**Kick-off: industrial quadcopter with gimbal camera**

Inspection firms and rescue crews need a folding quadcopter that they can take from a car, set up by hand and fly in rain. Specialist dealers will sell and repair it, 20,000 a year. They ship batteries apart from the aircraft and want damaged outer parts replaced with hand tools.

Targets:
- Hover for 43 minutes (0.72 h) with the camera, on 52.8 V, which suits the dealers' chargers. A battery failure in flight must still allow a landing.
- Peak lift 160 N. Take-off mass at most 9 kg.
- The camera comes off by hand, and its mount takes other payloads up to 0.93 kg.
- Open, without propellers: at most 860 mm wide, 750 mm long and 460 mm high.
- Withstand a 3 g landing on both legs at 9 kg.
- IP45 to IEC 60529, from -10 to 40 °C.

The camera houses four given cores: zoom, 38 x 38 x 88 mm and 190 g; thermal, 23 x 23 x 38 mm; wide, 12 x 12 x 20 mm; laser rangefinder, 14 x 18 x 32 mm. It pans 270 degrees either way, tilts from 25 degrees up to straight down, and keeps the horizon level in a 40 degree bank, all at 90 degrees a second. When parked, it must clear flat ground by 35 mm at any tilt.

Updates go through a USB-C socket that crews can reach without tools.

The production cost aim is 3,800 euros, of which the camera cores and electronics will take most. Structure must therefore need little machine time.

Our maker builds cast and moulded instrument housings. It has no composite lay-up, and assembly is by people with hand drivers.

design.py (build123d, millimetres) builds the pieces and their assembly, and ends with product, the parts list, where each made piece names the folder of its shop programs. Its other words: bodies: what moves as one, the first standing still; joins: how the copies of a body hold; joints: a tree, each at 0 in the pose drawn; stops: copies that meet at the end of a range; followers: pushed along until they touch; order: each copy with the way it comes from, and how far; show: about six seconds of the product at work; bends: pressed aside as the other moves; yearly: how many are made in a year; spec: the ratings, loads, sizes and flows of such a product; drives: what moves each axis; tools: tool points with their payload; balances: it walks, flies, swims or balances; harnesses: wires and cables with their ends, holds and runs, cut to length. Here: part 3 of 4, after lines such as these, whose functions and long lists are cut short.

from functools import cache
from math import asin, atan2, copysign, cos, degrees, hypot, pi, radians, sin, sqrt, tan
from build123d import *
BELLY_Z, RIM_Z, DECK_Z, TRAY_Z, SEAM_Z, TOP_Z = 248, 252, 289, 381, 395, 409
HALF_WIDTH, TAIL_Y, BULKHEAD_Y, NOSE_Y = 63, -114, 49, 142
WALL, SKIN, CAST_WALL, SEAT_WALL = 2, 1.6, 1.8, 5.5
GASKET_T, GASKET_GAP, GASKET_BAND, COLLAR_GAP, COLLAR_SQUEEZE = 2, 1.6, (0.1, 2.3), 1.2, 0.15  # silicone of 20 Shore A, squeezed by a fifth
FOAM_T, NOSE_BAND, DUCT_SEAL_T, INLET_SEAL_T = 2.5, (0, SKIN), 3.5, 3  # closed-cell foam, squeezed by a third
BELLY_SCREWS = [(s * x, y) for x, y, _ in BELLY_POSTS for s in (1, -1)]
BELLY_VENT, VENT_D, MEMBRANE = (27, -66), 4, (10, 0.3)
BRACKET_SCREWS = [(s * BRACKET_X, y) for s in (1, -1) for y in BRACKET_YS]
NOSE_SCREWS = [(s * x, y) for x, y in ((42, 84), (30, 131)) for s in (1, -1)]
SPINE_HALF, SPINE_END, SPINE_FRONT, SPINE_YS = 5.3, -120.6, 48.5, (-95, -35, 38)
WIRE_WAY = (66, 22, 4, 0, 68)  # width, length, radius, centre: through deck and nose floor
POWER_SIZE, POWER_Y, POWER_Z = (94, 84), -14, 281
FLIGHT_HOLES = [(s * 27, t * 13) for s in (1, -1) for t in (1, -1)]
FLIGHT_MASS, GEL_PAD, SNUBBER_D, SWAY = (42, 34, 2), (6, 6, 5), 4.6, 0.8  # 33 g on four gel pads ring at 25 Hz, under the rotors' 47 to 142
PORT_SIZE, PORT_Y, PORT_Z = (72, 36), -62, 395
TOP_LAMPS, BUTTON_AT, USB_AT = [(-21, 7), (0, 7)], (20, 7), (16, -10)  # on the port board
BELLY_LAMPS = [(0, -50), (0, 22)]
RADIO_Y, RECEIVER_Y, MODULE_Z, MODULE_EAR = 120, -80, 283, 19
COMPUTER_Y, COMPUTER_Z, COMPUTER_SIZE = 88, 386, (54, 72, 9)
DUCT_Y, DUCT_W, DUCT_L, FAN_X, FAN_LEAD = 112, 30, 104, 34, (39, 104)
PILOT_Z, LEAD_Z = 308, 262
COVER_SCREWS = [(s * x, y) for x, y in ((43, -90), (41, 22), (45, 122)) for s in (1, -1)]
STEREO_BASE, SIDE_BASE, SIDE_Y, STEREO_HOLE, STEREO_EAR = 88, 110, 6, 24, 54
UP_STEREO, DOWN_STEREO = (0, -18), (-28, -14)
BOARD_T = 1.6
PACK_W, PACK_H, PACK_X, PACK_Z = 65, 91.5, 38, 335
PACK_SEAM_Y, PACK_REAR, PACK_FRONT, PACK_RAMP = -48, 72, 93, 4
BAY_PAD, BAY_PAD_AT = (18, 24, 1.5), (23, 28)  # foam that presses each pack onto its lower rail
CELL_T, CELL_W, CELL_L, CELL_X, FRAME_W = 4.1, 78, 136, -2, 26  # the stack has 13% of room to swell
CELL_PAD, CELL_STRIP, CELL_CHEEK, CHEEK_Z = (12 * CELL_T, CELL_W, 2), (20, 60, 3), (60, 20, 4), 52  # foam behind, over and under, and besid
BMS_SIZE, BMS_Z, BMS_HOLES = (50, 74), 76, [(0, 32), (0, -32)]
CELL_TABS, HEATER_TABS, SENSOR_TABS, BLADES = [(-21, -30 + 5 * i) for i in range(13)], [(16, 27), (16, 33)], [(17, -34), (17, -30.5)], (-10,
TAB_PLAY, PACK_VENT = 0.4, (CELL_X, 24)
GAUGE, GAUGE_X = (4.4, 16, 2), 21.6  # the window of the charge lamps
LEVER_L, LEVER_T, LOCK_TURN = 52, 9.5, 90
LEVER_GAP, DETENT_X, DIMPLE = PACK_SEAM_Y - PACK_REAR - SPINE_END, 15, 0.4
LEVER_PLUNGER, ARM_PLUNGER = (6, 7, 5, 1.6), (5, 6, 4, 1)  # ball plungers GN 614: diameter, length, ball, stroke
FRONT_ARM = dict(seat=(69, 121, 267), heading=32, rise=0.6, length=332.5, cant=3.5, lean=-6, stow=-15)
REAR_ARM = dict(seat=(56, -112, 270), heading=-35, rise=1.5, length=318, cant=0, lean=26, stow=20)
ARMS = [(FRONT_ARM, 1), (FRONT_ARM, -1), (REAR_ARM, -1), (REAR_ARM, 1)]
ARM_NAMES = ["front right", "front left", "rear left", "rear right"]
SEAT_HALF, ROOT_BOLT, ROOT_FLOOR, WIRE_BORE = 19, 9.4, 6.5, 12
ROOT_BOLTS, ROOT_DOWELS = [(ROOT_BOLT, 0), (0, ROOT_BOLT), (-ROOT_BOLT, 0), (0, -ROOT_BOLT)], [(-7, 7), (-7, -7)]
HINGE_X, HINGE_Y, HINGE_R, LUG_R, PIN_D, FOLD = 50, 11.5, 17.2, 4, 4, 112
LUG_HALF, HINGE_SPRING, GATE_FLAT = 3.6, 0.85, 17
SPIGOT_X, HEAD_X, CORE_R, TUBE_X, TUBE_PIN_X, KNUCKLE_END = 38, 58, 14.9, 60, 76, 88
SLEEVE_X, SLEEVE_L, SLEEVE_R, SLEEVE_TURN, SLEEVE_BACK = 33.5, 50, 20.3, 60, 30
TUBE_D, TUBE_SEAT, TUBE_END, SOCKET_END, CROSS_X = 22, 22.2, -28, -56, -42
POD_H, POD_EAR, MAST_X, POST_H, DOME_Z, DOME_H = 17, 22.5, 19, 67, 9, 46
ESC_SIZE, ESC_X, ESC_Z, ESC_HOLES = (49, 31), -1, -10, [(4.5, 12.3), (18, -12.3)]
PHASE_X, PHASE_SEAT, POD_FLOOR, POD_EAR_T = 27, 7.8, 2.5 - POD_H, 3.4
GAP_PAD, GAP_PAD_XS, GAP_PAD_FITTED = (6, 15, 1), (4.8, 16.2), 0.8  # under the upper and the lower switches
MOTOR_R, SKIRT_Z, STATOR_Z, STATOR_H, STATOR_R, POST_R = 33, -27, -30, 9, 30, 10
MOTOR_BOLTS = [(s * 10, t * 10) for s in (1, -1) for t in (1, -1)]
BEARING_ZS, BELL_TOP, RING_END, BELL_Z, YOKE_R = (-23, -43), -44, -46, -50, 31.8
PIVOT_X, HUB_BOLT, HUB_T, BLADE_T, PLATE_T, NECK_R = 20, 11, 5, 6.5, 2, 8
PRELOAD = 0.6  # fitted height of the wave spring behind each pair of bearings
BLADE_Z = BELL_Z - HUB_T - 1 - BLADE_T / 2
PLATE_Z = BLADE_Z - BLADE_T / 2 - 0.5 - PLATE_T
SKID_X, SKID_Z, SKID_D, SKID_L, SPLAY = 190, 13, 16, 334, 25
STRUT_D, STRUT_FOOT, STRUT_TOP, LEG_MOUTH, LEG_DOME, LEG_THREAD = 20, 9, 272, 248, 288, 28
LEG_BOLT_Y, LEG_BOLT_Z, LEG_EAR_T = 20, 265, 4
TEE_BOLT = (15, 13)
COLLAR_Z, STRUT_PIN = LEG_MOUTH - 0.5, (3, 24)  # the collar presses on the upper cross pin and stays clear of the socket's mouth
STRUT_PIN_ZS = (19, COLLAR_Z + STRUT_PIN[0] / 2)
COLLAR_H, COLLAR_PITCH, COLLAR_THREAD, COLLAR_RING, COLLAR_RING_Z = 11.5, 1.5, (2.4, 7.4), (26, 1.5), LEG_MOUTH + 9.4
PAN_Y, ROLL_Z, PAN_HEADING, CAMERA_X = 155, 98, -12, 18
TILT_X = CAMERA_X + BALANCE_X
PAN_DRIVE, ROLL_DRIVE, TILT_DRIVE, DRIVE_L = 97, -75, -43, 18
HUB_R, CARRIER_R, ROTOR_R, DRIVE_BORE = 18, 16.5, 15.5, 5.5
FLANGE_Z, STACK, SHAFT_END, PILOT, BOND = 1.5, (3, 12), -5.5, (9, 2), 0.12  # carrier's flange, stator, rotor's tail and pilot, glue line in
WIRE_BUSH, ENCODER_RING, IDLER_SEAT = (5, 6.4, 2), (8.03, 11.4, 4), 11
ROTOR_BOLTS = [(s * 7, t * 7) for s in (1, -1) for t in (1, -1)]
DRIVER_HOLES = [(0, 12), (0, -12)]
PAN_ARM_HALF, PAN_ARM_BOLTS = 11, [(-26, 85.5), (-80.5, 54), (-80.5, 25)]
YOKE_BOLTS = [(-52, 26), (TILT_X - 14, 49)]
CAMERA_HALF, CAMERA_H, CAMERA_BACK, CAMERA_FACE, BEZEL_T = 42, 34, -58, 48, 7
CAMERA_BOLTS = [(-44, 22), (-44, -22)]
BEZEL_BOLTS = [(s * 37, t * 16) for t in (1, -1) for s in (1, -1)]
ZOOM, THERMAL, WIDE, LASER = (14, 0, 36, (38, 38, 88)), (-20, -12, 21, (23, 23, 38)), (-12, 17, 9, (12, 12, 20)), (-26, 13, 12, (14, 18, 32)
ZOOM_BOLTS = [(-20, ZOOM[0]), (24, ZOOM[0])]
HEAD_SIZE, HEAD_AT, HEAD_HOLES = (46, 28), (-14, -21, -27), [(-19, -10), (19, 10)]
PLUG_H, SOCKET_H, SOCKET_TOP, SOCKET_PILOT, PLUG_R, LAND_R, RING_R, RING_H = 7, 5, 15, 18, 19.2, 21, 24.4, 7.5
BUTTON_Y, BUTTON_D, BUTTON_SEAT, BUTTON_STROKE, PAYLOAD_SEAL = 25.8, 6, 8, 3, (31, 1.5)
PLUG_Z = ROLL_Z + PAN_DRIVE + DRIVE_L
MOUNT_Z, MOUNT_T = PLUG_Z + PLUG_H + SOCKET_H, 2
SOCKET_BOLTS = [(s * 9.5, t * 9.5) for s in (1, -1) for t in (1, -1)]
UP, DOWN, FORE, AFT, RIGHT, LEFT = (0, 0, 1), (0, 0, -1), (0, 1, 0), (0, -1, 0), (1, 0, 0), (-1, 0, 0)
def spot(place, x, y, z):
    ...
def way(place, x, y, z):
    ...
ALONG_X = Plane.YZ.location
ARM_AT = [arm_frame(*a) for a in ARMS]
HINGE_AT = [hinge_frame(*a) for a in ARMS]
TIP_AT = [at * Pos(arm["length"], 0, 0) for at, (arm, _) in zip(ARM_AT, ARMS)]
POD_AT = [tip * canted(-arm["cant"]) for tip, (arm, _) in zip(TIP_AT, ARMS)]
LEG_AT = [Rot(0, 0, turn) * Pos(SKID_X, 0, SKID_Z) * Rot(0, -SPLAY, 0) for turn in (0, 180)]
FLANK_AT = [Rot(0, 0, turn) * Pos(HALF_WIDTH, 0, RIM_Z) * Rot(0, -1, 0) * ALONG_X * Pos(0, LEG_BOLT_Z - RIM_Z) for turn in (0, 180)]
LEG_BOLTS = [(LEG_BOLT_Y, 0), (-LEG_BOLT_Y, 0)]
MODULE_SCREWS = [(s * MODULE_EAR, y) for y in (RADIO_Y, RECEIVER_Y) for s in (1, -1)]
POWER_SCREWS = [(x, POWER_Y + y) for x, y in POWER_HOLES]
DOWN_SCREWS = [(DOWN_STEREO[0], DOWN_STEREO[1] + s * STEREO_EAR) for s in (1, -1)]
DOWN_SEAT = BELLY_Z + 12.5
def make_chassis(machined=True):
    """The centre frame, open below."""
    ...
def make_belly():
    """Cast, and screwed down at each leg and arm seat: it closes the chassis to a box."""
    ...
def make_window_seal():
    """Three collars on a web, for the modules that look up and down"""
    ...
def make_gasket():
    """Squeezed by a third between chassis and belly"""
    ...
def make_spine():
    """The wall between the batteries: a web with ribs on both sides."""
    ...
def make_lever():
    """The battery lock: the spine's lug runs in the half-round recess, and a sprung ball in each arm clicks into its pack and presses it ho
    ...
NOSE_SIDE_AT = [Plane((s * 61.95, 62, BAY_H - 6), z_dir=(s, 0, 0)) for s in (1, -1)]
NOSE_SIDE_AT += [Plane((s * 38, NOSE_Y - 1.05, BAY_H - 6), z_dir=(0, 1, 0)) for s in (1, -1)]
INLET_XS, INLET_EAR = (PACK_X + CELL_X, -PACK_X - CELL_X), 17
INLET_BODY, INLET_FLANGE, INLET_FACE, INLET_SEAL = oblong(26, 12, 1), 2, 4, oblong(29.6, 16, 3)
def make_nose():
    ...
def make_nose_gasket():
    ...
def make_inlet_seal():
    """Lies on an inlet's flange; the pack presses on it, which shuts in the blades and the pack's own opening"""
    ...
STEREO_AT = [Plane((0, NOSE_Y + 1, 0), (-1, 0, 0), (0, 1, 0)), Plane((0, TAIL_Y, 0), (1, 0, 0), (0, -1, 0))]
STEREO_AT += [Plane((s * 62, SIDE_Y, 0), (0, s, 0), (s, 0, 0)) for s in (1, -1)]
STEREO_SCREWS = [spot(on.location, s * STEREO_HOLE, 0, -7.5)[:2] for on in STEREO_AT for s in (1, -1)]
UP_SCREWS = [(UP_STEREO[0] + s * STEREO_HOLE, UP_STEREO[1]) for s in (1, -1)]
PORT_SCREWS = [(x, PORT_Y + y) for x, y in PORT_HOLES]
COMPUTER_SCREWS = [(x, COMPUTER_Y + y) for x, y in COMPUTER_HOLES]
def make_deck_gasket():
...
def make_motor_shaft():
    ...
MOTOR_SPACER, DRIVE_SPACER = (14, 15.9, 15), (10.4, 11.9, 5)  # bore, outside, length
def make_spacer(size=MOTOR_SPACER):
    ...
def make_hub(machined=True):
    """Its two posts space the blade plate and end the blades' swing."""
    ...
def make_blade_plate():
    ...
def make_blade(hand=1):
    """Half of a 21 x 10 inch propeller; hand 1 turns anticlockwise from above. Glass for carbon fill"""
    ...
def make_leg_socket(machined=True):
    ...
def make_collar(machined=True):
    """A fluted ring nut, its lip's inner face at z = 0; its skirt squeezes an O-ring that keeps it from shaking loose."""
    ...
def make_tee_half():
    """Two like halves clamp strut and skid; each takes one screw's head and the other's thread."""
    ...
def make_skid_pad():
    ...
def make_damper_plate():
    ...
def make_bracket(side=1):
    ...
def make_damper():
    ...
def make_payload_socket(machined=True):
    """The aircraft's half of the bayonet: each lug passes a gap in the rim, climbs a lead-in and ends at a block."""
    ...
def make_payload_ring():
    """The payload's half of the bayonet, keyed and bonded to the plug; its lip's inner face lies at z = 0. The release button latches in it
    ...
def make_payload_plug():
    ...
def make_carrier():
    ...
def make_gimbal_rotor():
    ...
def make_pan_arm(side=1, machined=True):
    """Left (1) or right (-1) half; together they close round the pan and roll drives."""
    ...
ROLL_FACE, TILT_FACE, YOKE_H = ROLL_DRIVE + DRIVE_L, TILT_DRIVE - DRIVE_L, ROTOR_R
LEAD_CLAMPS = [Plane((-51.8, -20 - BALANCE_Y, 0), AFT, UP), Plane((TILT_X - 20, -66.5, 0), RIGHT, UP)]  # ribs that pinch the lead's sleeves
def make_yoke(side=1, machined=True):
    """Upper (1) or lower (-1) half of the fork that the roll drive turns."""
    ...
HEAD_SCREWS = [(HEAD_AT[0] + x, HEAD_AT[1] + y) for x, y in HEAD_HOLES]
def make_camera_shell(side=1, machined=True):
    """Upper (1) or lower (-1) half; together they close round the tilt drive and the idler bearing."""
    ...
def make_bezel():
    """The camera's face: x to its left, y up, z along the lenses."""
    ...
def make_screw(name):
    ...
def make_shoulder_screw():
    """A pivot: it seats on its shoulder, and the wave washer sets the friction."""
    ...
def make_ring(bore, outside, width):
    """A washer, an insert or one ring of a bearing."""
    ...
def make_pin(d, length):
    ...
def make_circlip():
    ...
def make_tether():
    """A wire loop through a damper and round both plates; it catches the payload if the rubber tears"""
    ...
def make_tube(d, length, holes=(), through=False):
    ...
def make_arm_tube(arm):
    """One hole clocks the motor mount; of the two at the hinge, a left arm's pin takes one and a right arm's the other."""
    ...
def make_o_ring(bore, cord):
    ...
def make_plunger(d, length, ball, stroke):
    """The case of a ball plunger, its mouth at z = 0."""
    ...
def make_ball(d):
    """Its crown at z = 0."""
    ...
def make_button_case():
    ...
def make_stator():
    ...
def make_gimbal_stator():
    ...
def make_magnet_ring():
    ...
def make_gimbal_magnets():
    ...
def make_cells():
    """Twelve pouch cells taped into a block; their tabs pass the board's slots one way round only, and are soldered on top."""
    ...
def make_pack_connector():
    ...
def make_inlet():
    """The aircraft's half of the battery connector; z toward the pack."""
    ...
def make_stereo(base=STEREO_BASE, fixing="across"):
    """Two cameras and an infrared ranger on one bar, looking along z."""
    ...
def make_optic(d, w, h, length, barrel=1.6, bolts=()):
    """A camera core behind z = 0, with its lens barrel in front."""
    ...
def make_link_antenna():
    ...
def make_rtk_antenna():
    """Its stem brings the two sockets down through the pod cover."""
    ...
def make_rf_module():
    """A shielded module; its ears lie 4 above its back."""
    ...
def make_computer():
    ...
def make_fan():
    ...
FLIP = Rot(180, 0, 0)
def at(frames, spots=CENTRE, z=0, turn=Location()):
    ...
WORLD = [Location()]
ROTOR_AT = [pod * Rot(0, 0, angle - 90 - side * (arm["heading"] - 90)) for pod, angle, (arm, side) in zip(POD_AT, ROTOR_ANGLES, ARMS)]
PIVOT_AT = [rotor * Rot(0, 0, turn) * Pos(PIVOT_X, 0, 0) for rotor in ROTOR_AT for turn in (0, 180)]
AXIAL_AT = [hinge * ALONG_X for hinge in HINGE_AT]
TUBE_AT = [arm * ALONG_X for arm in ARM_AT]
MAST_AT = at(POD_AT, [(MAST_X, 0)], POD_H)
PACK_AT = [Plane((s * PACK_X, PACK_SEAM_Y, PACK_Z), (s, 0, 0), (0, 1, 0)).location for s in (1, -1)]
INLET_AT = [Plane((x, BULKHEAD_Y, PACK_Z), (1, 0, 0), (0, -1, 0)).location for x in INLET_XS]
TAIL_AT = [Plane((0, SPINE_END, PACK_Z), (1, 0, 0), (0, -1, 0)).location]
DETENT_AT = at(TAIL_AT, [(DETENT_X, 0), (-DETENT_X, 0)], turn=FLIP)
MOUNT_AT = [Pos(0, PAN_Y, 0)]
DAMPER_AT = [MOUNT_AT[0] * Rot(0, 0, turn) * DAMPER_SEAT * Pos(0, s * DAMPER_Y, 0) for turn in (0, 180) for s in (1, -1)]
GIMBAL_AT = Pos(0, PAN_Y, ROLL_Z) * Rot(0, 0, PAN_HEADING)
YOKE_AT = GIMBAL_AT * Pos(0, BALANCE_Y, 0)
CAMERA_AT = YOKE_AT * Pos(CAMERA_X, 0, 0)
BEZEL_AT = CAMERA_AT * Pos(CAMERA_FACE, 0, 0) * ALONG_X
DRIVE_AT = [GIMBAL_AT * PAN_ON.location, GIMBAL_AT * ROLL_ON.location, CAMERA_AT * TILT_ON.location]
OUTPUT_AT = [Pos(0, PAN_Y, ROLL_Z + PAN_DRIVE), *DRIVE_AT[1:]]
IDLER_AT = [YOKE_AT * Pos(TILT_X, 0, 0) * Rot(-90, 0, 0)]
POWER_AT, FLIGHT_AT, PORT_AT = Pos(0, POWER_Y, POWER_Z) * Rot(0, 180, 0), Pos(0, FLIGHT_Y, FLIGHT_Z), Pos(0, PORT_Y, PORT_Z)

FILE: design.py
RADIO_AT, RECEIVER_AT = Pos(0, RADIO_Y, MODULE_Z) * FLIP, Pos(0, RECEIVER_Y, MODULE_Z) * FLIP
EYE_AT = [Pos(0, 0, SEAM_Z) * on.location for on in STEREO_AT] + [Pos(*UP_STEREO, TOP_Z), Pos(*DOWN_STEREO, BELLY_Z) * Rot(0, 0, 90) * FLIP]
OPTIC_Z = BEZEL_T - WALL

SCREWS = {
    "Root screw": ("ISO4762 M3x12", at(AXIAL_AT, ROOT_BOLTS, ROOT_FLOOR)),
    "Cross screw": ("ISO7380 M3x6", at(POD_AT, [(CROSS_X, 0)], 15.5)),
    "Motor screw": ("ISO7380 M3x8", at(POD_AT, MOTOR_BOLTS, POD_FLOOR)),
    "Controller screw": ("ISO4762 M2x5", at(POD_AT, ESC_SCREWS, ESC_Z + BOARD_T)),
    "Pod screw": ("ISO7380 M2.5x8", at(POD_AT, POD_SCREWS, POD_EAR_T)),
    "Hub screw": ("ISO7380 M3x20", at(ROTOR_AT, HUB_BOLTS, PLATE_Z, FLIP)),
    "Leg screw": ("ISO7380 M4x10", at(FLANK_AT, LEG_BOLTS, LEG_EAR_T)),
    "Tee screw": ("TAPPING 2.9x9.5", at([leg * Rot(0, 0, turn) * ALONG_X for leg in LEG_AT for turn in (0, 180)], [TEE_BOLT], 3.6)),
    "Belly screw": ("ISO7380 M3x10", at(WORLD, BELLY_SCREWS, BELLY_Z, FLIP)),
    "Bracket screw": ("ISO7380 M3x12", at(WORLD, BRACKET_SCREWS, BELLY_Z - MOUNT_T, FLIP)),
    "Spine screw": ("TAPPING 2.9x9.5", at(WORLD, [(0, y) for y in SPINE_YS], DECK_Z - CAST_WALL, FLIP) + at(WORLD, [(0, y) for y in SPINE_YS], TRAY_Z + WALL)),
    "Nose screw": ("ISO7380 M3x8", at(WORLD, NOSE_SCREWS, DECK_Z + WALL)),
    "Power board screw": ("ISO7380 M2.5x5", at(WORLD, POWER_SCREWS, POWER_Z - BOARD_T, FLIP)),
    "Module screw": ("ISO7380 M2.5x6", at(WORLD, MODULE_SCREWS, MODULE_Z - 6, FLIP) + at(WORLD, DOWN_SCREWS, DOWN_SEAT - 2, FLIP)),
    "Inlet screw": ("TAPPING 2.2x6.5", at(INLET_AT, [(INLET_EAR, 0), (-INLET_EAR, 0)], INLET_FLANGE)),
    "Flight board screw": ("TAPPING 2.2x6.5", at([FLIGHT_AT], FLIGHT_HOLES, BOARD_T + SWAY + 0.8)),
    "Tray screw": ("TAPPING 2.2x6.5", [Pos(0, 0, DECK_Z) * on.location for on in NOSE_SIDE_AT]),
    "Sensor screw": ("TAPPING 2.2x6.5", at(WORLD, STEREO_SCREWS, SEAM_Z - 4) + at(WORLD, UP_SCREWS, TOP_Z - 10.5)),
    "Deck board screw": ("TAPPING 2.2x6.5", at(WORLD, PORT_SCREWS, PORT_Z + BOARD_T) + at(WORLD, COMPUTER_SCREWS, COMPUTER_Z + 3 + BOARD_T)),
    "Cover screw": ("TAPPING 2.2x9.5", at(WORLD, COVER_SCREWS, TOP_Z - 2.4)),
    "Pack screw": ("TAPPING 2.2x6.5", at([pack * Pos(CELL_X, 0, 0) for pack in PACK_AT], BMS_HOLES, BMS_Z + BOARD_T)),
    "Socket screw": ("ISO7380 M2.5x6", at(MOUNT_AT, SOCKET_BOLTS, MOUNT_Z + MOUNT_T)),
    "Plug screw": ("ISO7380 M2.5x6", at(MOUNT_AT, ROTOR_BOLTS, PLUG_Z + 2)),
    "Yoke rotor screw": ("ISO7380 M2.5x14", at(OUTPUT_AT[1:2], ROTOR_BOLTS, DRIVE_L + 9.9) + at(OUTPUT_AT[2:], ROTOR_BOLTS, DRIVE_L + 10.4)),
    "Driver screw": ("ISO4762 M2x4", at(DRIVE_AT, DRIVER_HOLES, -3, FLIP)),
    "Pan arm screw": ("ISO4762 M2x16", at([GIMBAL_AT * Plane.XZ.location], PAN_ARM_BOLTS, PAN_ARM_HALF)),
    "Yoke screw": ("ISO4762 M2x20", at([YOKE_AT], YOKE_BOLTS, YOKE_H)),
    "Camera screw": ("ISO4762 M2.5x6", at([CAMERA_AT], CAMERA_BOLTS, 2)),
    "Camera board screw": ("ISO4762 M2x5", at([CAMERA_AT], HEAD_SCREWS, HEAD_AT[2] + BOARD_T)),
    "Zoom screw": ("ISO7380 M2.5x20", at([CAMERA_AT], ZOOM_BOLTS, -CAMERA_H, FLIP)),
    "Bezel screw": ("ISO4762 M2x8", at([BEZEL_AT], BEZEL_BOLTS, BEZEL_T - 2.4)),
}


def copies(piece, places):
    return [place * piece for place in places]


def screws(name):
    return copies(make_screw(SCREWS[name][0]), SCREWS[name][1])


if __name__ == "__main__":
    assembly = Compound(children=[
        Pos(0, 0, RIM_Z) * make_chassis(),  # Chassis-1
        Pos(0, 0, BELLY_Z) * make_belly(),  # Belly cover-1
        Pos(0, 0, RIM_Z - (GASKET_GAP + FOAM_T) / 2) * make_gasket(),  # Belly gasket-1
        Pos(0, 0, DECK_Z) * make_spine(),  # Spine-1
        Pos(0, 0, DECK_Z) * make_nose(),  # Nose-1
        Pos(0, 0, TRAY_Z) * make_tray(),  # Sensor tray-1
        Pos(0, 0, SEAM_Z) * make_top_cover(),  # Top cover-1
        Pos(0, DUCT_Y, TRAY_Z) * make_duct(),  # Air duct-1
        Pos(0, DUCT_Y, TRAY_Z + WALL) * make_heat_sink(),  # Heat sink-1
        Pos(0, DUCT_Y - 2, TRAY_Z + WALL + SINK_T) * make_pad(COMPUTER_PAD),  # Computer pad-1

        *copies(make_duct_seal(), [Plane((s * (DUCT_L / 2 - 0.6), DUCT_Y, TRAY_Z), (0, s, 0), (s, 0, 0)).location for s in (1, -1)]),  # Duct seal
        Pos(0, 0, TRAY_Z - (GASKET_GAP + FOAM_T) / 2) * make_nose_gasket(),  # Nose gasket-1
        Pos(0, 0, SEAM_Z) * make_deck_gasket(),  # Deck gasket-1
        *copies(make_window_seal(), EYE_AT[4:]),  # Window seal
        Pos(FAN_X, DUCT_Y, TRAY_Z - DUCT_W / 2 - 0.05) * ALONG_X * make_fan(),  # Fan-1
        *copies(make_lamp_lens(), at([PORT_AT], TOP_LAMPS, TOP_Z - SKIN - PORT_Z) + at(WORLD, BELLY_LAMPS, BELLY_Z + SKIN, FLIP)),  # Lamp lens
        PORT_AT * Pos(*BUTTON_AT, TOP_Z - SKIN - PORT_Z) * make_button(),  # Power key-1
        PORT_AT * Pos(*USB_AT, TOP_Z - PORT_Z) * make_port_cap(),  # Port cap-1
        Pos(0, NOSE_Y - 0.1, LEAD_Z) * Rot(90, 0, 0) * make_lead_grommet(),  # Lead grommet-1
        POWER_AT * make_power_board(),  # Power board-1
        FLIGHT_AT * make_flight_board(),  # Flight controller-1
        FLIGHT_AT * Pos(0, 0, -FLIGHT_MASS[2]) * make_pad(FLIGHT_MASS),  # Inertia plate-1
        *copies(make_pad(GEL_PAD, 1), at([FLIGHT_AT], [(s * 16, t * 12) for s in (1, -1) for t in (1, -1)], -FLIGHT_MASS[2] - GEL_PAD[2])),  # Gel pad
        *copies(make_ring(2.7, 8, 0.8), at([FLIGHT_AT], FLIGHT_HOLES, BOARD_T + SWAY)),  # Snubber washer
        *copies(make_pad(BAY_PAD), [Pos(s * BAY_PAD_AT[0], BAY_PAD_AT[1], TRAY_Z - BAY_PAD[2]) for s in (1, -1)]),  # Bay pad
        *copies(make_ring(0, *MEMBRANE), at(PACK_AT, [PACK_VENT], PACK_FRONT - WALL, FLIP) + at(WORLD, [BELLY_VENT], BELLY_Z + SKIN)),  # Vent membrane
        PORT_AT * make_port_board(),  # Port board-1
        Pos(0, COMPUTER_Y, COMPUTER_Z) * make_computer(),  # Vision computer-1
        RADIO_AT * make_rf_module(),  # Radio module-1
        RECEIVER_AT * make_rf_module(),  # RTK receiver-1
        *copies(make_stereo(), EYE_AT[:2]),  # End stereo module
        *copies(make_stereo(SIDE_BASE), EYE_AT[2:4]),  # Side stereo module
        EYE_AT[4] * make_stereo(fixing="through"),  # Up stereo module-1
        EYE_AT[5] * make_stereo(fixing="ears"),  # Down stereo module-1
        Pos(0, NOSE_Y - 3.4, PILOT_Z) * Rot(-90.62, 0, 0) * make_optic(14.1, 18, 18, 12, 5),  # Pilot camera-1
        *copies(make_inlet(), INLET_AT),  # Battery inlet
        *copies(make_inlet_seal(), at(INLET_AT, z=(INLET_FLANGE + INLET_FACE - INLET_SEAL_T) / 2)),  # Inlet seal
        TAIL_AT[0] * make_lever(),  # Lock lever-1
        *copies(make_plunger(*LEVER_PLUNGER), DETENT_AT),  # Lever plunger
        *copies(make_ball(LEVER_PLUNGER[2]), at(DETENT_AT, z=LEVER_GAP + DIMPLE)),  # Lever ball
        TAIL_AT[0] * make_ring(4, 5, -6),  # Lock insert-1
        *copies(make_pack_rear(), PACK_AT),  # Pack rear case
        *copies(make_pack_front(), PACK_AT),  # Pack front case
        *copies(make_pad(), at(PACK_AT, [(CELL_X, 0)], WALL - PACK_REAR)),  # Cell pad
        *copies(make_pad(CELL_STRIP), [pack * Plane((0, s * CELL_W / 2, 0), RIGHT, (0, s, 0)).location for pack in PACK_AT for s in (1, -1)]),  # Cell strip
        *copies(make_pad(CELL_CHEEK), [pack * Plane((CELL_X + s * 6 * CELL_T, 0, CHEEK_Z), FORE, (s, 0, 0)).location for pack in PACK_AT for s in (1, -1)]),  # Cell cheek
        *copies(make_cell_frame(), at(PACK_AT, [(CELL_X, 0)])),  # Cell frame
        *copies(make_gauge_lens(), at(PACK_AT, [(CELL_X + GAUGE_X, 0)], PACK_FRONT - WALL)),  # Gauge lens
        *copies(make_cells(), at(PACK_AT, [(CELL_X, 0)])),  # Cell block
        *copies(make_battery_board(), at(PACK_AT, [(CELL_X, 0)], BMS_Z)),  # Battery board
        *copies(make_pack_connector(), at(PACK_AT, [(CELL_X, 0)])),  # Pack connector
        *copies(make_arm_root(), HINGE_AT),  # Arm root
        *copies(make_knuckle(), HINGE_AT),  # Arm knuckle
        *copies(make_pin(PIN_D, 18), at(HINGE_AT, [(HINGE_X, HINGE_Y)], -9)),  # Hinge pin
        *copies(make_ring(4.2, 8, HINGE_SPRING), [frame * Pos(HINGE_X, HINGE_Y, z) for frame in HINGE_AT for z in (LUG_HALF, -LUG_HALF - HINGE_SPRING)]),  # Hinge spring
        *copies(make_pin(3, 8), at(AXIAL_AT, ROOT_DOWELS, -3)),  # Root dowel
        *copies(make_pin(3, 4), at(HINGE_AT, [(TUBE_PIN_X, 0)], 8.8)),  # Tube pin
        *copies(make_plunger(*ARM_PLUNGER), at(HINGE_AT, turn=CLICK_AT)),  # Sleeve plunger
        *copies(make_ball(ARM_PLUNGER[2]), at(HINGE_AT, turn=CLICK_AT * Pos(0, 0, ARM_PLUNGER[3]))),  # Sleeve ball
        *copies(make_sleeve(), at(AXIAL_AT, z=SLEEVE_X)),  # Lock sleeve
        *copies(make_grommet(), at(AXIAL_AT, z=-SEAT_WALL)),  # Root grommet
        *copies(make_tube_grommet(), at(TIP_AT, [(TUBE_END - 0.5, 0)], turn=Rot(0, -90, 0))),  # Tube grommet
        *copies(make_arm_tube(FRONT_ARM), at(TUBE_AT[:2], z=TUBE_X)),  # Front arm tube
        *copies(make_arm_tube(REAR_ARM), at(TUBE_AT[2:], z=TUBE_X)),  # Rear arm tube
        *copies(make_motor_mount(FRONT_ARM), POD_AT[:2]),  # Front motor mount
        *copies(make_motor_mount(REAR_ARM), POD_AT[2:]),  # Rear motor mount
        *copies(make_speed_controller(), at(POD_AT, [(ESC_X, 0)], ESC_Z)),  # Speed controller
        *copies(make_pad(GAP_PAD, 1.5), at(POD_AT, [(x, 0) for x in GAP_PAD_XS], ESC_Z - GAP_PAD_FITTED)),  # Thermal pad
        *copies(make_pod_gasket(), POD_AT),  # Pod gasket
        *copies(make_pod_cover(), POD_AT),  # Pod cover
        *copies(make_arm_lens(), [pod * Pos(38 - SKIN, 0, 0) * Rot(0, -1.23, 0) * Pos(0, 0, GASKET_GAP + 0.03) * ALONG_X for pod in POD_AT]),  # Arm lens
        *copies(make_post(), MAST_AT[:2]),  # Antenna post
        *copies(make_link_antenna(), MAST_AT[:2]),  # Link antenna
        *copies(make_dome_base(), MAST_AT[2:]),  # Dome base
        *copies(make_dome(), at(MAST_AT[2:], z=DOME_Z)),  # Dome
        *copies(make_rtk_antenna(), at(MAST_AT[2:], z=DOME_Z)),  # RTK antenna
        *copies(make_motor_base(), POD_AT),  # Motor base
        *copies(make_motor_bush(), at(POD_AT, [(PHASE_X, 0)], POD_FLOOR, FLIP)),  # Motor lead bush
        *copies(make_stator(), POD_AT),  # Motor stator
        *copies(make_magnet_ring(), ROTOR_AT),  # Motor magnet ring
        *copies(make_bell(), ROTOR_AT),  # Motor bell
        *copies(make_motor_shaft(), ROTOR_AT),  # Motor shaft
        *copies(make_ring(10.9, 16, 5), [pod * Pos(0, 0, z) for pod in POD_AT for z in BEARING_ZS]),  # Motor bearing outer
        *copies(make_ring(8, 10.6, 5), [pod * Pos(0, 0, z) for pod in POD_AT for z in BEARING_ZS]),  # Motor bearing inner
        *copies(make_spacer(), at(POD_AT, z=BEARING_ZS[1] + 5)),  # Motor spacer
        *copies(make_circlip(), at(ROTOR_AT, z=CLIP_Z + PRELOAD) + at(OUTPUT_AT, z=-PRELOAD - 0.8)),  # Circlip
        *copies(make_ring(8.1, 10, PRELOAD), at(ROTOR_AT, z=CLIP_Z) + at(OUTPUT_AT, z=-PRELOAD)),  # Preload spring
        *copies(make_hub(), at(ROTOR_AT, z=BELL_Z)),  # Propeller hub
        *copies(make_blade_plate(), at(ROTOR_AT, z=PLATE_Z)),  # Blade plate
        *copies(make_blade(1), at(PIVOT_AT[0:2] + PIVOT_AT[4:6], z=BLADE_Z)),  # Blade CCW
        *copies(make_blade(-1), at(PIVOT_AT[2:4] + PIVOT_AT[6:8], z=BLADE_Z)),  # Blade CW
        *copies(make_ring(5.3, 10, 1), at(PIVOT_AT, z=BLADE_Z + BLADE_T / 2)),  # Blade washer
        *copies(make_ring(5.3, 10, 0.5), at(PIVOT_AT, z=PLATE_Z + PLATE_T) + at(TAIL_AT, z=LEVER_T)),  # Wave washer
        *copies(make_shoulder_screw(), at(PIVOT_AT, z=PLATE_Z, turn=FLIP) + at(TAIL_AT, z=10)),  # Shoulder screw
        *copies(make_leg_socket(), LEG_AT),  # Leg socket
        *copies(make_collar(), at(LEG_AT, z=COLLAR_Z)),  # Leg collar
        *copies(make_o_ring(*COLLAR_RING), at(LEG_AT, z=COLLAR_RING_Z)),  # Collar ring
        *copies(make_tube(STRUT_D, STRUT_TOP - STRUT_FOOT, [z - STRUT_FOOT for z in STRUT_PIN_ZS], True), at(LEG_AT, z=STRUT_FOOT)),  # Strut
        *copies(make_pin(*STRUT_PIN), [leg * Pos(0, STRUT_PIN[1] / 2, z) * Rot(90, 0, 0) for leg in LEG_AT for z in STRUT_PIN_ZS]),  # Strut pin
        *copies(make_tube(SKID_D, SKID_L), at(LEG_AT, [(0, SKID_L / 2)], 0, Rot(90, 0, 0))),  # Skid
        *copies(make_tee_half(), [leg * Rot(0, 0, turn) for leg in LEG_AT for turn in (0, 180)]),  # Tee half
        *copies(make_skid_pad(), [leg * Rot(turn, 0, 0) * Pos(0, 0, SKID_L / 2) for leg in LEG_AT for turn in (90, -90)]),  # Skid pad
        Pos(0, PAN_Y, BELLY_Z - MOUNT_T) * make_bracket(1),  # Right bracket-1
        Pos(0, PAN_Y, BELLY_Z - MOUNT_T) * make_bracket(-1),  # Left bracket-1
        *copies(make_damper(), DAMPER_AT),  # Damper
        *copies(make_tether(), DAMPER_AT),  # Tether
        Pos(0, PAN_Y, MOUNT_Z) * make_damper_plate(),  # Damper plate-1
        Pos(0, PAN_Y, PLUG_Z + PLUG_H) * make_payload_socket(),  # Payload socket-1
        Pos(0, PAN_Y, PLUG_Z + PLUG_H) * make_ring(0, 12.1, SOCKET_TOP),  # Socket contacts-1
        Pos(0, PAN_Y, PLUG_Z + PLUG_H - 3) * make_payload_ring(),  # Payload ring-1
        Pos(0, PAN_Y, PLUG_Z + PLUG_H - 0.4 * PAYLOAD_SEAL[1]) * make_o_ring(*PAYLOAD_SEAL),  # Payload seal-1
        Pos(0, PAN_Y + BUTTON_Y, MOUNT_Z) * make_button_case(),  # Release case-1
        Pos(0, PAN_Y + BUTTON_Y, MOUNT_Z - BUTTON_STROKE) * make_pin(BUTTON_D, 9),  # Release button-1
        Pos(0, PAN_Y, PLUG_Z) * make_payload_plug(),  # Payload plug-1
        Pos(0, PAN_Y, PLUG_Z + 2) * make_ring(0, 12.1, PLUG_H - 2),  # Plug contacts-1
        OUTPUT_AT[0] * Pos(0, 0, SHAFT_END) * make_ring(0, DRIVE_BORE - 0.05, DRIVE_L + 2 - SHAFT_END),  # Slip ring body-1
        DRIVE_AT[0] * Pos(0, 0, -13) * make_ring(0, 3, 13 + SHAFT_END),  # Slip ring stub-1
        *copies(make_carrier(), DRIVE_AT),  # Drive carrier
        *copies(make_gimbal_rotor(), OUTPUT_AT),  # Drive rotor
        *copies(make_gimbal_stator(), DRIVE_AT),  # Drive stator
        *copies(make_gimbal_magnets(), OUTPUT_AT),  # Drive magnet ring
        *copies(make_ring(10.4, 12, 3.5), [drive * Pos(0, 0, z) for drive in DRIVE_AT for z in (0, 8.5)]),  # Drive bearing outer
        *copies(make_ring(8, 10.2, 3.5), [drive * Pos(0, 0, z) for drive in DRIVE_AT for z in (0, 8.5)]),  # Drive bearing inner
        *copies(make_spacer(DRIVE_SPACER), at(DRIVE_AT, z=3.5)),  # Drive spacer
        *copies(make_ring(*ENCODER_RING), at(OUTPUT_AT, z=SHAFT_END)),  # Encoder magnet
        *copies(make_gimbal_driver(), at(DRIVE_AT, z=-2, turn=FLIP)),  # Gimbal driver
        GIMBAL_AT * make_pan_arm(1),  # Pan arm left-1
        GIMBAL_AT * make_pan_arm(-1),  # Pan arm right-1
        YOKE_AT * make_yoke(1),  # Yoke upper-1
        YOKE_AT * make_yoke(-1),  # Yoke lower-1
        *copies(make_ring(*WIRE_BUSH), at(OUTPUT_AT[1:], z=DRIVE_L)),  # Wire bush
        *copies(make_ring(2.7, 4.4, 3), [YOKE_AT * on.location * ALONG_X * Pos(0, 0, -1.5) for on in LEAD_CLAMPS]),  # Lead sleeve
        CAMERA_AT * make_camera_shell(1),  # Camera upper shell-1
        CAMERA_AT * make_camera_shell(-1),  # Camera lower shell-1
        BEZEL_AT * make_bezel(),  # Camera bezel-1
        IDLER_AT[0] * Pos(0, 0, CAMERA_HALF - 4) * make_pin(4, 14),  # Idler pin-1
        IDLER_AT[0] * Pos(0, 0, CAMERA_HALF - 4) * make_ring(5.9, 9, 4),  # Idler bearing outer-1
        IDLER_AT[0] * Pos(0, 0, CAMERA_HALF - 4) * make_ring(4, 5.6, 4),  # Idler bearing inner-1
        IDLER_AT[0] * Pos(0, 0, CAMERA_HALF - 4) * make_ring(8.9, IDLER_SEAT, 4),  # Idler cushion-1
        CAMERA_AT * Pos(*HEAD_AT) * make_camera_board(),  # Camera board-1
        BEZEL_AT * Pos(*ZOOM[:2], OPTIC_Z) * make_optic(ZOOM[2], *ZOOM[3], bolts=[(0, x - CAMERA_FACE - OPTIC_Z) for x, _ in ZOOM_BOLTS]),  # Zoom camera-1
        BEZEL_AT * Pos(*THERMAL[:2], OPTIC_Z) * make_optic(THERMAL[2], *THERMAL[3]),  # Thermal camera-1
        BEZEL_AT * Pos(*WIDE[:2], OPTIC_Z) * make_optic(WIDE[2], *WIDE[3]),  # Wide camera-1
        BEZEL_AT * Pos(*LASER[:2], OPTIC_Z) * make_optic(LASER[2], *LASER[3]),  # Laser rangefinder-1
        *screws("Root screw"),  # Root screw
        *screws("Cross screw"),  # Cross screw
        *screws("Motor screw"),  # Motor screw
        *screws("Controller screw"),  # Controller screw
        *screws("Pod screw"),  # Pod screw
        *screws("Hub screw"),  # Hub screw
        *screws("Leg screw"),  # Leg screw
        *screws("Tee screw"),  # Tee screw
        *screws("Belly screw"),  # Belly screw
        *screws("Bracket screw"),  # Bracket screw
        *screws("Spine screw"),  # Spine screw
        *screws("Nose screw"),  # Nose screw
        *screws("Power board screw"),  # Power board screw
        *screws("Module screw"),  # Module screw
        *screws("Inlet screw"),  # Inlet screw
        *screws("Flight board screw"),  # Flight board screw
        *screws("Tray screw"),  # Tray screw
        *screws("Sensor screw"),  # Sensor screw
        *screws("Deck board screw"),  # Deck board screw
        *screws("Cover screw"),  # Cover screw
        *screws("Pack screw"),  # Pack screw
        *screws("Socket screw"),  # Socket screw
        *screws("Plug screw"),  # Plug screw
        *screws("Yoke rotor screw"),  # Yoke rotor screw
        *screws("Driver screw"),  # Driver screw
        *screws("Pan arm screw"),  # Pan arm screw
        *screws("Yoke screw"),  # Yoke screw
        *screws("Camera screw"),  # Camera screw
        *screws("Camera board screw"),  # Camera board screw
        *screws("Zoom screw"),  # Zoom screw
        *screws("Bezel screw"),  # Bezel screw
    ])


# ======== Wiring
# Rails
#   52.8 V, 15 A in hover: two packs (40 A fuse, shunt, charge and discharge cut-offs, thermistor), each through its inlet, an XT60 lead and an ideal diode to the power board.
#     A switch across each diode returns the rotors' braking current. Each arm has a 20 A fuse, and takes 17 A at most.
#     Each pack's fuse, shunt, cut-offs, lead and diode carry 19 A, for hover on one pack, and 34 A in bursts at peak lift.
#   17 V, 3 A: the power board's converter; through a 2 A fuse to the vision computer with its cameras and fan, and an electronic fuse of 2 A to the payload, each on two contacts a pole.
#   5 V, 2 A: from the 17 V, for the radio. Flight 5 V, 1 A: a converter of its own, backed by the radio's, for flight controller, port board and RTK receiver.
# Drivers and cables
#   Each rotor: the speed controller in its pod (six MOSFETs, three shunts, sensorless), by the arm harness (supply, its own throttle line, aerial) and three motor leads.
#   Pan, roll and tilt: a driver with its encoder on each stator's pins, chained on the payload's own CAN bus by the payload lead, the slip ring and the gimbal leads.
#   The cameras' video: a screened pair from the camera board straight to the slip ring, and on to the vision computer.
#   Packs, compasses, RTK receiver and vision computer: the flight controller's CAN bus. Stereo modules, pilot camera, fan and top lamps: the vision computer.
#   Power key: by the key lead and the middle blade to both packs, which wake their monitors and close their cut-offs softly, or open them and so stop all drives.
def one(name, i=0):
    return f"{name}-{i + 1}"


def socket(copy, ref, **more):
    return {"board": copy, "ref": ref, **more}


def outlet(copy, by, place, out, row, frame=Location(), **more):
    return {"on": copy, "by": by, "at": spot(frame, *place), "out": way(frame, *out), "row": way(frame, *row), **more}


def held(by, place, along, frame=Location(), **more):
    return {"by": by, "at": spot(frame, *place), "along": way(frame, *along), **more}


def led(frame, *run):
    return [spot(frame, *step) if isinstance(step, tuple) else step for step in run]


def screened(nets, a, b, first=1):
    """One core or a twisted pair under a screen, whose drain wire takes the last pin."""
    colours = [*["white", "green"][: len(nets) - 1], "black"]
    cores = [[net, str(pin), str(pin), colour, 0.02] for pin, (net, colour) in enumerate(zip(nets, colours), first)]
    return {"kind": f"{len(nets)}x0.05 screened cable", "d": 1.6 if nets[2:] else 1.2, "from": a, "to": b, "cores": cores}


def lead(name, after, nets, a, b, *run, frame=Location(), amps=0.5, cover="twisted", pairs=(), **holds):
    """Fine wires, then screened pairs, pin to pin from end a to end b."""
    colours = iter(["white", "blue", "green", "yellow", "orange", "grey", "brown", "violet"])
    wires = []
    for i, net in enumerate(nets, 1):
        pole = "black" if net == "GND" else "red" if net[0] == "+" else None
        wires.append([net, f"a.{i}", f"b.{i}", f"AWG{28 if pole and amps > 0.9 else 30} {pole or next(colours)} silicone", amps if pole else 0.02])
    via = led(frame, "a", *run, "b")
    cables = [screened(pair, "a", "b", len(nets) + 3 * k + 1) for k, pair in enumerate(pairs)]
    return {"name": name, "after": after, "ends": {"a": a, "b": b}, "holds": holds, "runs": [{"via": via, "cover": cover} if cover else via], "wires": wires, "cables": cables}


def computer_port(by, x, y):
    out = (copysign(1, x), 0, 0) if abs(x) == COMPUTER_SIZE[0] / 2 else AFT
    return outlet("Vision computer-1", by, (x, y, COMPUTER_Z + COMPUTER_SIZE[2] / 2), out, (out[1], out[0], 0), keyed="cut length")


def on_tray(x, y):
    return held("tape", (x, y, TRAY_FLOOR + 1.4), FORE, on="Sensor tray-1")


def on_bulkhead(x, off=1.7):
    return held("tape", (x, BULKHEAD_Y + 2.1 + off, PACK_Z), UP, on="Nose-1")


def on_deck_edge(x, off=1.7):
    _, length, _, _, y = WIRE_WAY
    return held("tape", (x, y - length / 2 + off, DECK_Z), UP, on="Chassis-1")


def eye_lead(copy, eye, x=0):
    return outlet(copy, "lead", (x, 0, -12.5), DOWN, RIGHT, EYE_AT[eye])


GIMBAL_BUS, CAN_BUS, USB_BUS = ["+17VP", "GND", "+17VP", "GND", "PCANH", "PCANL"], ["+5VF", "GND", "CANH", "CANL"], ["+5V", "GND", "USBP", "USBN"]
VIDEO, LINK, COMPUTER_BUS = ["VIDP", "VIDN", "GND"], ["USBP", "USBN", "GND"], ["+17VC", "GND", "+17VC", "GND", "CANH", "CANL", "PCANH", "PCANL"]
FLIGHT_BUS = [*CAN_BUS, "THROTTLE1", "THROTTLE2", "THROTTLE3", "THROTTLE4", "BRAKE1", "BRAKE2"]
POWER, BELLY_OPEN, DECK_OPEN = "Power board-1", "Module screw-6", "Deck board screw-8"
PORT_X, PORT_REAR, TRAY_FLOOR, UNDER_BOARD = COMPUTER_SIZE[0] / 2, COMPUTER_Y - COMPUTER_SIZE[1] / 2, TRAY_Z + WALL, POWER_Z - 17
THREADED, GIMBAL_AMPS = dict(fitted_in_place=True), 0.95
harnesses = []

for i, name in enumerate(ARM_NAMES):  # soldered to its controller on the bench; its plugs pass tube and root before the slit grommets go in
    s, front, pod, controller = ARMS[i][1], i < 2, POD_AT[i], one("Speed controller", i)
    antenna, later = one("Link antenna" if front else "RTK antenna", i % 2), dict(keyed="cut length", after=BELLY_OPEN)
    if front:
        inboard = [["power", 50, (s * 49, 62, 275), "wall"], ["throttle", 85, (s * 40, 30, UNDER_BOARD), (s * 52, 58, 268), "wall"], ["wall", 55, (s * 50, 104, 268), "root"], ["radio", 60, (s * 40, 112, 270), "root"]]
        wall = {"wall": held("tape", (s * 57.6, 76, 270), FORE, on="Chassis-1", after=BELLY_OPEN)}
    else:
        inboard = [["power", 48, (s * 39, -92, 273), "root"], ["throttle", 85, (s * 36, -56, UNDER_BOARD + 2), (s * 38, -92, 268), "root"], ["radio", 55, (s * 34, -96, 271), "root"]]
        wall = {}
    ends = {
        "power": socket(POWER, f"J{i + 1}", **later),
        "throttle": socket(POWER, f"J{i + 5}", **later),
        "radio": outlet("Radio module-1" if front else "RTK receiver-1", "U.FL", (s * 11, (RADIO_Y if front else RECEIVER_Y) - 6, MODULE_Z - 8), DOWN, FORE, exit=[s, 0, 0], **later),
        "supply": socket(controller, "J1", out=way(pod, -0.7, 0, 0.7)),
        "signal": socket(controller, "J2"),
        "aerial": outlet(antenna, "U.FL", (0, -2.5, -SKIN), DOWN, FORE, MAST_AT[i], exit=way(pod, *LEFT), keyed="sleeve colour"),
    }
    holds = wall | {key: held(one(by, i), (x, 0, 0), RIGHT, frame[i], after=one(by, i)) for key, by, x, frame in (("root", "Root grommet", 0, ARM_AT), ("tip", "Tube grommet", TUBE_END - 2, TIP_AT))}
    runs = [led(Location(), *run) for run in inboard] + [{"via": ["root", ARMS[i][0]["length"] + TUBE_END + 15.5, "tip"], "cover": "braid"}]
    runs += [led(pod, "tip", 20, "supply"), led(pod, "tip", 30, (-18, -6, 5), "signal")]
    runs += [led(pod, "tip", 120, (-12, 9, 8), (6, 11, 8), (7, -8, 9), (-6, -11, 10), (-8, -3, 12), (8, -2.5, 13), "aerial")]
    wires = [[f"ARM{i + 1}>VBAT", "power.2", "supply.1", "AWG16 red silicone", 7], ["GND", "power.1", "supply.2", "AWG16 black silicone", 7]]
    cables = [screened([f"THROTTLE{i + 1}>THROTTLE", "GND"], "throttle", "signal"), {"kind": "coax", "d": 0.81, "from": "radio", "to": "aerial"}]
    if not front:  # the domes carry the third and fourth link aerials as well
        ends["link"] = outlet("Radio module-1", "U.FL", (s * 6, RADIO_Y - 9, MODULE_Z - 8), DOWN, RIGHT, exit=AFT, **later)
        ends["dipole"] = ends["aerial"] | {"at": spot(MAST_AT[i], 0, 2.5, -SKIN)}
        holds["pad"] = held("tape", (s * 55.6, 0, UNDER_BOARD), FORE, on="Chassis-1", after=BELLY_OPEN)
        runs += [["link", 128, [s * 30, 72, 259], [s * 44, 40, 259], "pad", 125, [s * 45, -60, 262], [s * 41, -98, 268], "root"]]
        runs += [led(pod, "tip", 120, (-12, -9, 8), (6, -11, 8), (7, 8, 9), (-6, 11, 10), (-8, 3, 12), (8, 2.5, 13), "dipole")]
        cables += [{"kind": "coax", "d": 0.81, "from": "link", "to": "dipole"}]
    harnesses.append({"name": f"{name} arm harness", "after": one("Cross screw", i), "ends": ends, "holds": holds, "runs": runs, "wires": wires, "cables": cables})
    pins = {str(k + 1): spot(pod * Pos(PHASE_X, 0, STATOR_Z + 2.5) * Rot(0, 0, 120 * k - 120), 1.7, 0, 0) for k in range(3)}
    ends = {"a": socket(controller, "J3", out=way(pod, *UP)), "b": outlet(one("Motor stator", i), "lead", (PHASE_X, 0, STATOR_Z + 2.5), UP, FORE, pod, pins=pins)}
    wires = [["PH" + phase, f"a.{k}", f"b.{k}", "AWG16 black silicone", 11] for k, phase in enumerate("ABC", 1)]
    harnesses.append({"name": f"{name} motor leads", "after": controller, "ends": ends, "runs": [led(pod, "a", 55, (19, 0, 5), (PHASE_X, 0, -4), (PHASE_X, 0, -18), "b")], "wires": wires})

for i, s in enumerate((1, -1)):
    ends = {
        "inlet": outlet(one("Battery inlet", i), "lead", (INLET_XS[i], BULKHEAD_Y + 6, PACK_Z), FORE, (s, 0, 0), pitch=BLADES[1] - BLADES[0]),
        "power": socket(POWER, f"J{i + 9}", keyed="cut length"),
        "can": socket(POWER, f"J{i + 11}", keyed="cut length"),
    }
    runs = [["inlet", 55, "way", 42, "power"], ["way", 90, [s * 20, 45, UNDER_BOARD + 2], [s * 23, 14, UNDER_BOARD + 1], "can"]]
    wires = [["GND", "inlet.1", "power.1", "AWG14 black silicone", 19], [f"PACK{i + 1}", "inlet.5", "power.2", "AWG14 red silicone", 19]]
    wires += [["CANL", "inlet.2", "can.2", "AWG30 blue silicone", 0.02], ["KEY", "inlet.3", "can.3", "AWG30 green silicone", 0.01], ["CANH", "inlet.4", "can.1", "AWG30 white silicone", 0.02]]
    holds = {"way": held("glue", (s * 29.3, 69, DECK_Z + 1), (-s * 0.3, 0, -1), on="Nose-1")}
    harnesses.append({"name": f"battery lead {i + 1}", "after": BELLY_OPEN, "ends": ends, "holds": holds, "runs": runs, "wires": wires})

DRIVERS = [one("Gimbal driver", i) for i in range(3)]
harnesses += [
    lead("flight controller lead", BELLY_OPEN, FLIGHT_BUS, socket(POWER, "J13"), socket("Flight controller-1", "J1"), 126, (16, 8, UNDER_BOARD), (8, 50, UNDER_BOARD + 2), (0, 70, 285)),
    lead("receiver lead", BELLY_OPEN, CAN_BUS, socket(POWER, "J15", keyed="cut length"), outlet("RTK receiver-1", "JST GH 4", (8, RECEIVER_Y + 7, MODULE_Z - 8), DOWN, RIGHT), 35, (12, -60, UNDER_BOARD)),
    lead("radio lead", BELLY_OPEN, USB_BUS[:2], socket(POWER, "J16", keyed="cut length"), outlet("Radio module-1", "JST GH 5", (-8, RADIO_Y - 12, MODULE_Z - 4), AFT, RIGHT), 135, (-13, 4, UNDER_BOARD - 2), (-10, 60, UNDER_BOARD - 2), amps=0.6, pairs=[LINK]),

    lead(
        "computer lead", DECK_OPEN, COMPUTER_BUS, socket(POWER, "J17"), computer_port("JST GH 14", PORT_X, 81),
        112, (14, 0, UNDER_BOARD - 4), (8, 50, UNDER_BOARD - 2), "way", 48, "wall", 92, (25, 70, 362), (43, 81, 380), pairs=[VIDEO, LINK], way=on_deck_edge(5, 2.1), wall=on_bulkhead(6, 2.1),
    ),
    lead(
        "down stereo lead", DECK_OPEN, USB_BUS, eye_lead("Down stereo module-1", 5, 10), computer_port("JST SH 4", -PORT_X, 75),
        98, (-18, 8, UNDER_BOARD + 2), (-7, 50, UNDER_BOARD + 3), "way", 48, "wall", 92, (-25, 68, 362), (-42, 75, 380), way=on_deck_edge(-6), wall=on_bulkhead(-6),
    ),
    lead("pilot camera lead", DECK_OPEN, USB_BUS, outlet("Pilot camera-1", "lead", (0, NOSE_Y - 15.4, PILOT_Z), AFT, RIGHT), computer_port("JST SH 4", -PORT_X, 86), 135, (-25, 92, 330), (-42, 86, 378)),
    lead("fan lead", DECK_OPEN, USB_BUS[:2], outlet("Fan-1", "lead", (*FAN_LEAD, TRAY_Z - 0.05), UP, FORE), computer_port("JST SH 2", PORT_X, FAN_LEAD[1]), 18),
    lead("front stereo lead", DECK_OPEN, USB_BUS, eye_lead("End stereo module-1", 0, 36), computer_port("JST SH 4", -PORT_X, 102), 38, (-38, 110, 394)),
    lead("rear stereo lead", DECK_OPEN, USB_BUS, eye_lead("End stereo module-2", 1, 9), computer_port("JST SH 4", 9, PORT_REAR), 75, "floor", 86, floor=on_tray(9, -32)),
    *(lead(f"side stereo lead {i + 1}", DECK_OPEN, USB_BUS, eye_lead(one("Side stereo module", i), 2 + i), computer_port("JST SH 4", s * 21, PORT_REAR), 66, (s * 28, 18, 392)) for i, s in enumerate((1, -1))),
    lead("up stereo lead", DECK_OPEN, USB_BUS, eye_lead("Up stereo module-1", 4), computer_port("JST SH 4", 0, PORT_REAR), 78, (0, -5, 388)),
    lead(
        "port lead", DECK_OPEN, ["LAMPS", *USB_BUS[1:]], socket("Port board-1", "J1"), computer_port("JST GH 4", -11, PORT_REAR),
        76, (-45, -55, 395), (-38, -25, 387), "floor", 60, floor=on_tray(-30, 0),
    ),
    lead(
        "key lead", DECK_OPEN, [*CAN_BUS, "KEY"], socket("Port board-1", "J3"), socket(POWER, "J18", keyed="cut length"),
        76, (45, -55, 395), (40, -25, 387), "floor", 48, "edge", 122, (44, 70, 389), (46, 76, 378), (30, 64, 360), "wall", 48, "way", 119, (14, 50, UNDER_BOARD - 1), (26, 5, UNDER_BOARD - 3),
        amps=0.2, floor=on_tray(34, 0), edge=on_tray(35, 46), wall=on_bulkhead(12), way=on_deck_edge(12),
    ),
    lead(
        "payload lead", "Bracket screw-4", GIMBAL_BUS, socket(POWER, "J14", after=BELLY_OPEN, **THREADED), outlet("Socket contacts-1", "JST GH 9", (0, PAN_Y, PLUG_Z + PLUG_H + SOCKET_TOP), UP, RIGHT),
        140, (8, 4, UNDER_BOARD - 8), (4, 70, UNDER_BOARD - 4), "radio", 33, "grommet", 35, amps=GIMBAL_AMPS, cover="sleeve", pairs=[VIDEO],
        radio=held("tape", (0, RADIO_Y - 9, MODULE_Z - 10.2), FORE, on="Radio module-1", after=BELLY_OPEN), grommet=held("Lead grommet-1", (0, NOSE_Y - 1, LEAD_Z), FORE),
    ),
    lead("slip ring lead", "@slip ring", GIMBAL_BUS, outlet("Slip ring stub-1", "lead", (1.5, 0, SHAFT_END - 2), (0.7, 0, -0.7), FORE, DRIVE_AT[0], pitch=0.8), socket(DRIVERS[0], "J2", keyed="cut length", **THREADED), 15, amps=GIMBAL_AMPS, cover=None),
    lead(
        "pan arm lead", "@pan drive", GIMBAL_BUS, socket(DRIVERS[0], "J1", keyed="cut length"), socket(DRIVERS[1], "J2", keyed="cut length"),
        140, (-26, 0, 90.5), (-55, 0, 71), (-85, 0, 57), (-85.5, 0, 25), frame=GIMBAL_AT, amps=GIMBAL_AMPS, cover=None,
    ),
    lead("camera lead", "@camera", GIMBAL_BUS, socket(DRIVERS[2], "J1", keyed="cut length"), socket("Camera board-1", "J1"), 42, amps=0.6, cover=None),
]
yoke_lead = lead(
    "yoke lead", "@idler", GIMBAL_BUS, socket(DRIVERS[1], "J1", keyed="cut length", **THREADED), socket(DRIVERS[2], "J2", keyed="cut length", **THREADED),
    70, *led(GIMBAL_AT, (-86.5, 0, -5), (-82, 0, 0), (-57, 0, 0)), "roll", 88, (-49, -44, 0), (-28, -66, 0), "tilt", 74, (TILT_X, -60, 0), (TILT_X, -36, 0), (TILT_X, -28, 5), frame=YOKE_AT, amps=GIMBAL_AMPS, cover=None,
    **{key: held(one("Lead sleeve", i), (0, 0, 0), RIGHT, YOKE_AT * LEAD_CLAMPS[i].location) for i, key in enumerate(("roll", "tilt"))},
)
yoke_lead["ends"] |= {
    "ring": outlet("Slip ring stub-1", "solder", (-1.5, 0, SHAFT_END - 3), (-0.7, 0, -0.7), FORE, DRIVE_AT[0], after="@pan drive"),
    "hub": socket("Camera board-1", "J6", after="@camera", **THREADED),
}
for key, (x, z), heading in (("upper", PAN_ARM_BOLTS[0], 27), ("lower", PAN_ARM_BOLTS[2], 90)):  # tied to the pan arm's bosses
    boss = GIMBAL_AT * Pos(x, 5, z) * Rot(0, -heading, 0)
    yoke_lead["holds"][key] = {"tie": "Pan arm left-1", "at": spot(boss, 0, 0, 3), "along": way(boss, *LEFT), "after": "@pan drive"}
yoke_lead["runs"] += [
    led(GIMBAL_AT, "ring", 30, "upper", 105, (-55, 5, 72), (-85, 5, 57), "lower", 80, (-86, 0, 5), (-82, 0, 0), (-57, 0, 0), "roll"),
    led(YOKE_AT, "tilt", 85, (TILT_X, -60, 0), (TILT_X, -36, 0), (TILT_X - 10, -28, -4), "hub"),
]
yoke_lead["cables"].append({"kind": "twin micro coax, 90 ohm", "d": 0.6, "from": "ring", "to": "hub"})
harnesses.append(yoke_lead)
for i, (optic, (y, z, _, (_, _, length)), cut) in enumerate((("Zoom camera", ZOOM, 45), ("Thermal camera", THERMAL, 27), ("Wide camera", WIDE, 65), ("Laser rangefinder", LASER, 50)), 2):
    back = outlet(one(optic), "lead", (y, z, OPTIC_Z - length), DOWN, RIGHT, BEZEL_AT)
    harnesses.append(lead(f"{optic.lower()} lead", "@bezel", [*USB_BUS[:2], f"DP{i}", f"DM{i}"], socket("Camera board-1", f"J{i}", keyed="cut length"), back, cut, amps=0.6))


# ======== Pieces, bodies, joins and joints
GREY, BLACK, COATED = "#3b3f42 plastic", "#1c1d1f plastic", "#2c2f32 paint"
CASTING, NYLON = "aluminium A380", "PA6-GF30"


def made(material, finish, *names):
    return {name: {"folder": name.lower().replace(" ", "_"), "material": material, "finish": finish} for name in names}


def bought(what, grams, finish="black plastic", **more):
    return {"bought": what, "grams": grams, "finish": finish, **more}


def thread(male, d, pitch, start, end):
    return {"male": male, "d": d, "pitch": pitch, "from": start, "to": end}


def screw_name(name, size):
    """Machine screws are locked against shaking, and screws into dry rooms are sealed."""
    extras = ["locking patch"] * size.startswith("ISO") + ["sealing ring"] * (name.removesuffix(" screw") in ("Root", "Belly", "Bracket", "Spine", "Tray", "Cover", "Socket", "Camera", "Zoom"))
    return f"{size} with {' and '.join(extras)}" if extras else size


MOTOR = "frameless outrunner motor kit 6009, 24N28P, 130 rpm/V, 52.8 V 900 W"
GIMBAL_MOTOR = "frameless gimbal motor kit 30 x 12.5, 12N14P, 17 V 8 W"
SLIP_RING = "capsule slip ring 5.5 x 25.5, 9 ways of 1 A, with a screened USB 2.0 pair, solder pins and leads"
STEREO = "stereo camera module with infrared ranger, 5 V 1 W, baseline "
CARBON = dict(finish="#17191b plastic", material="carbon fibre")
pieces = {
    **made(CASTING, COATED, "Chassis", "Belly cover", "Arm root", "Arm knuckle", "Front motor mount", "Rear motor mount", "Motor base", "Motor bell", "Propeller hub", "Leg socket", "Payload socket", "Payload plug"),
    **made(CASTING, COATED, "Pan arm left", "Pan arm right", "Yoke upper", "Yoke lower", "Camera upper shell", "Camera lower shell"),
    **made("PC-ABS", GREY, "Nose", "Sensor tray", "Top cover", "Air duct", "Camera bezel"),
    **made("PC-ABS V0", GREY, "Pack rear case", "Pack front case", "Cell frame"),
    **made("PC", "#2c2f32 plastic", "Pod cover", "Antenna post", "Dome base", "Dome"),
    **made("PC", "clear", "Lamp lens", "Arm lens", "Gauge lens"),
    **made(NYLON, GREY, "Spine"),
    **made(NYLON, BLACK, "Lock lever", "Lock sleeve", "Blade CCW", "Blade CW", "Leg collar", "Tee half", "Payload ring"),
    **made("silicone", "black rubber", "Deck gasket", "Pod gasket", "Window seal", "Motor lead bush", "Power key", "Port cap", "Lead grommet", "Root grommet", "Tube grommet", "Damper"),
    **made("rubber EPDM", "black rubber", "Skid pad"),
    **made("foam", "black foam", "Cell pad", "Cell strip", "Cell cheek", "Bay pad", "Belly gasket", "Nose gasket", "Duct seal", "Inlet seal"),
    **made("aluminium 5052-H32", "black anodised aluminium", "Blade plate", "Right bracket", "Left bracket", "Damper plate"),
    **made("aluminium 6061-T6", "black anodised aluminium", "Drive carrier", "Drive rotor"),
    **made("aluminium 6061-T6", "aluminium", "Motor spacer", "Drive spacer"),
    **made("aluminium 6063-T6", "aluminium", "Heat sink"),
    **made("stainless steel 303", "stainless steel", "Motor shaft"),
    **made("stainless steel 304", "stainless steel", "Inertia plate"),
    **made("FR4", "green", "Power board", "Flight controller", "Port board", "Battery board", "Speed controller", "Gimbal driver", "Camera board"),
    **{name: {"bought": screw_name(name, size), "finish": "blackened stainless steel"} for name, (size, _) in SCREWS.items()},
    "Fan": bought("fan 30 x 30 x 10, 5 V 1 W, IP55", 8),
    "Vision computer": bought("vision computer module, 8 camera inputs, 17 V 8 W", 60, "aluminium"),
    "Radio module": bought("radio link module 2.4 and 5.8 GHz, 4 antenna ports, 5 V 3 W", 16, "steel"),
    "RTK receiver": bought("dual-antenna RTK GNSS receiver module, 5 V 1 W", 14, "steel"),
    "End stereo module": bought(STEREO + "88", 20),
    "Side stereo module": bought(STEREO + "110", 22),
    "Up stereo module": bought(STEREO + "88, front fixing", 20),
    "Down stereo module": bought(STEREO + "88, with ears", 21),
    "Pilot camera": bought("camera module 145 degrees, 5 V 1 W", 9),
    "Battery inlet": bought("battery blade connector, panel half, 5 blades that float 0.5 each way, 100 V 60 A", 12),
    "Pack connector": bought("battery blade connector, board half, 5 sprung contacts, 100 V 60 A", 10),
    "Cell block": bought("block of 12 LiPo pouch cells, 52.8 V 5935 mAh 274 Wh, with thermistor and 20 W heater film with thermostat and thermal fuse", 1180, "aluminium"),
    "Lock insert": {"bought": "INSERT M4x6"},
    "Hinge pin": {"bought": "ISO2338 4x18", "finish": "stainless steel"},
    "Root dowel": {"bought": "ISO2338 3x8", "finish": "stainless steel"},
    "Tube pin": bought("plain pin 3 x 4", 0.2, "stainless steel", material="stainless steel 304"),
    "Hinge spring": bought("two nested disc springs DIN 2093 A 8, 1.0 free, 420 N at 0.85", 0.2, "stainless steel"),
    **{f"Sleeve {part}": bought("sprung ball plunger GN 614-5, 3 to 9 N", 0.2, "stainless steel") for part in ("plunger", "ball")},
    **{f"Lever {part}": bought("sprung ball plunger GN 614-6, 6 to 13 N", 0.4, "stainless steel") for part in ("plunger", "ball")},
    **{f"Release {part}": bought("spring plunger with plain 8 mm shank for bonding, 6 mm pin, 3 mm stroke, 4 to 7 N", 1.5, "stainless steel") for part in ("case", "button")},
    "Collar ring": {"bought": "ORING 26x1.5"},
    "Payload seal": {"bought": "ORING 31x1.5"},
    "Gel pad": bought("self-adhesive silicone gel pad 6 x 6 x 5, 29 kPa", 0.2, "grey rubber", material="silicone"),
    "Snubber washer": bought("large washer ISO 7093, 2.7 x 8 x 0.8", 0.3, "stainless steel"),
    "Vent membrane": bought("self-adhesive ePTFE vent 10 x 0.3", 0.05, "white plastic"),
    "Strut pin": {"bought": "ISO2338 3x24", "finish": "stainless steel"},
    "Idler pin": {"bought": "ISO2338 4x14", "finish": "stainless steel"},
    "Front arm tube": bought("roll-wrapped carbon tube 22 x 20 x 244, drilled", 25, **CARBON),
    "Rear arm tube": bought("roll-wrapped carbon tube 22 x 20 x 229.5, drilled", 24, **CARBON),
    "Strut": bought("roll-wrapped carbon tube 20 x 18 x 263, drilled", 25, **CARBON),
    "Skid": bought("roll-wrapped carbon tube 16 x 14 x 334", 24, **CARBON),
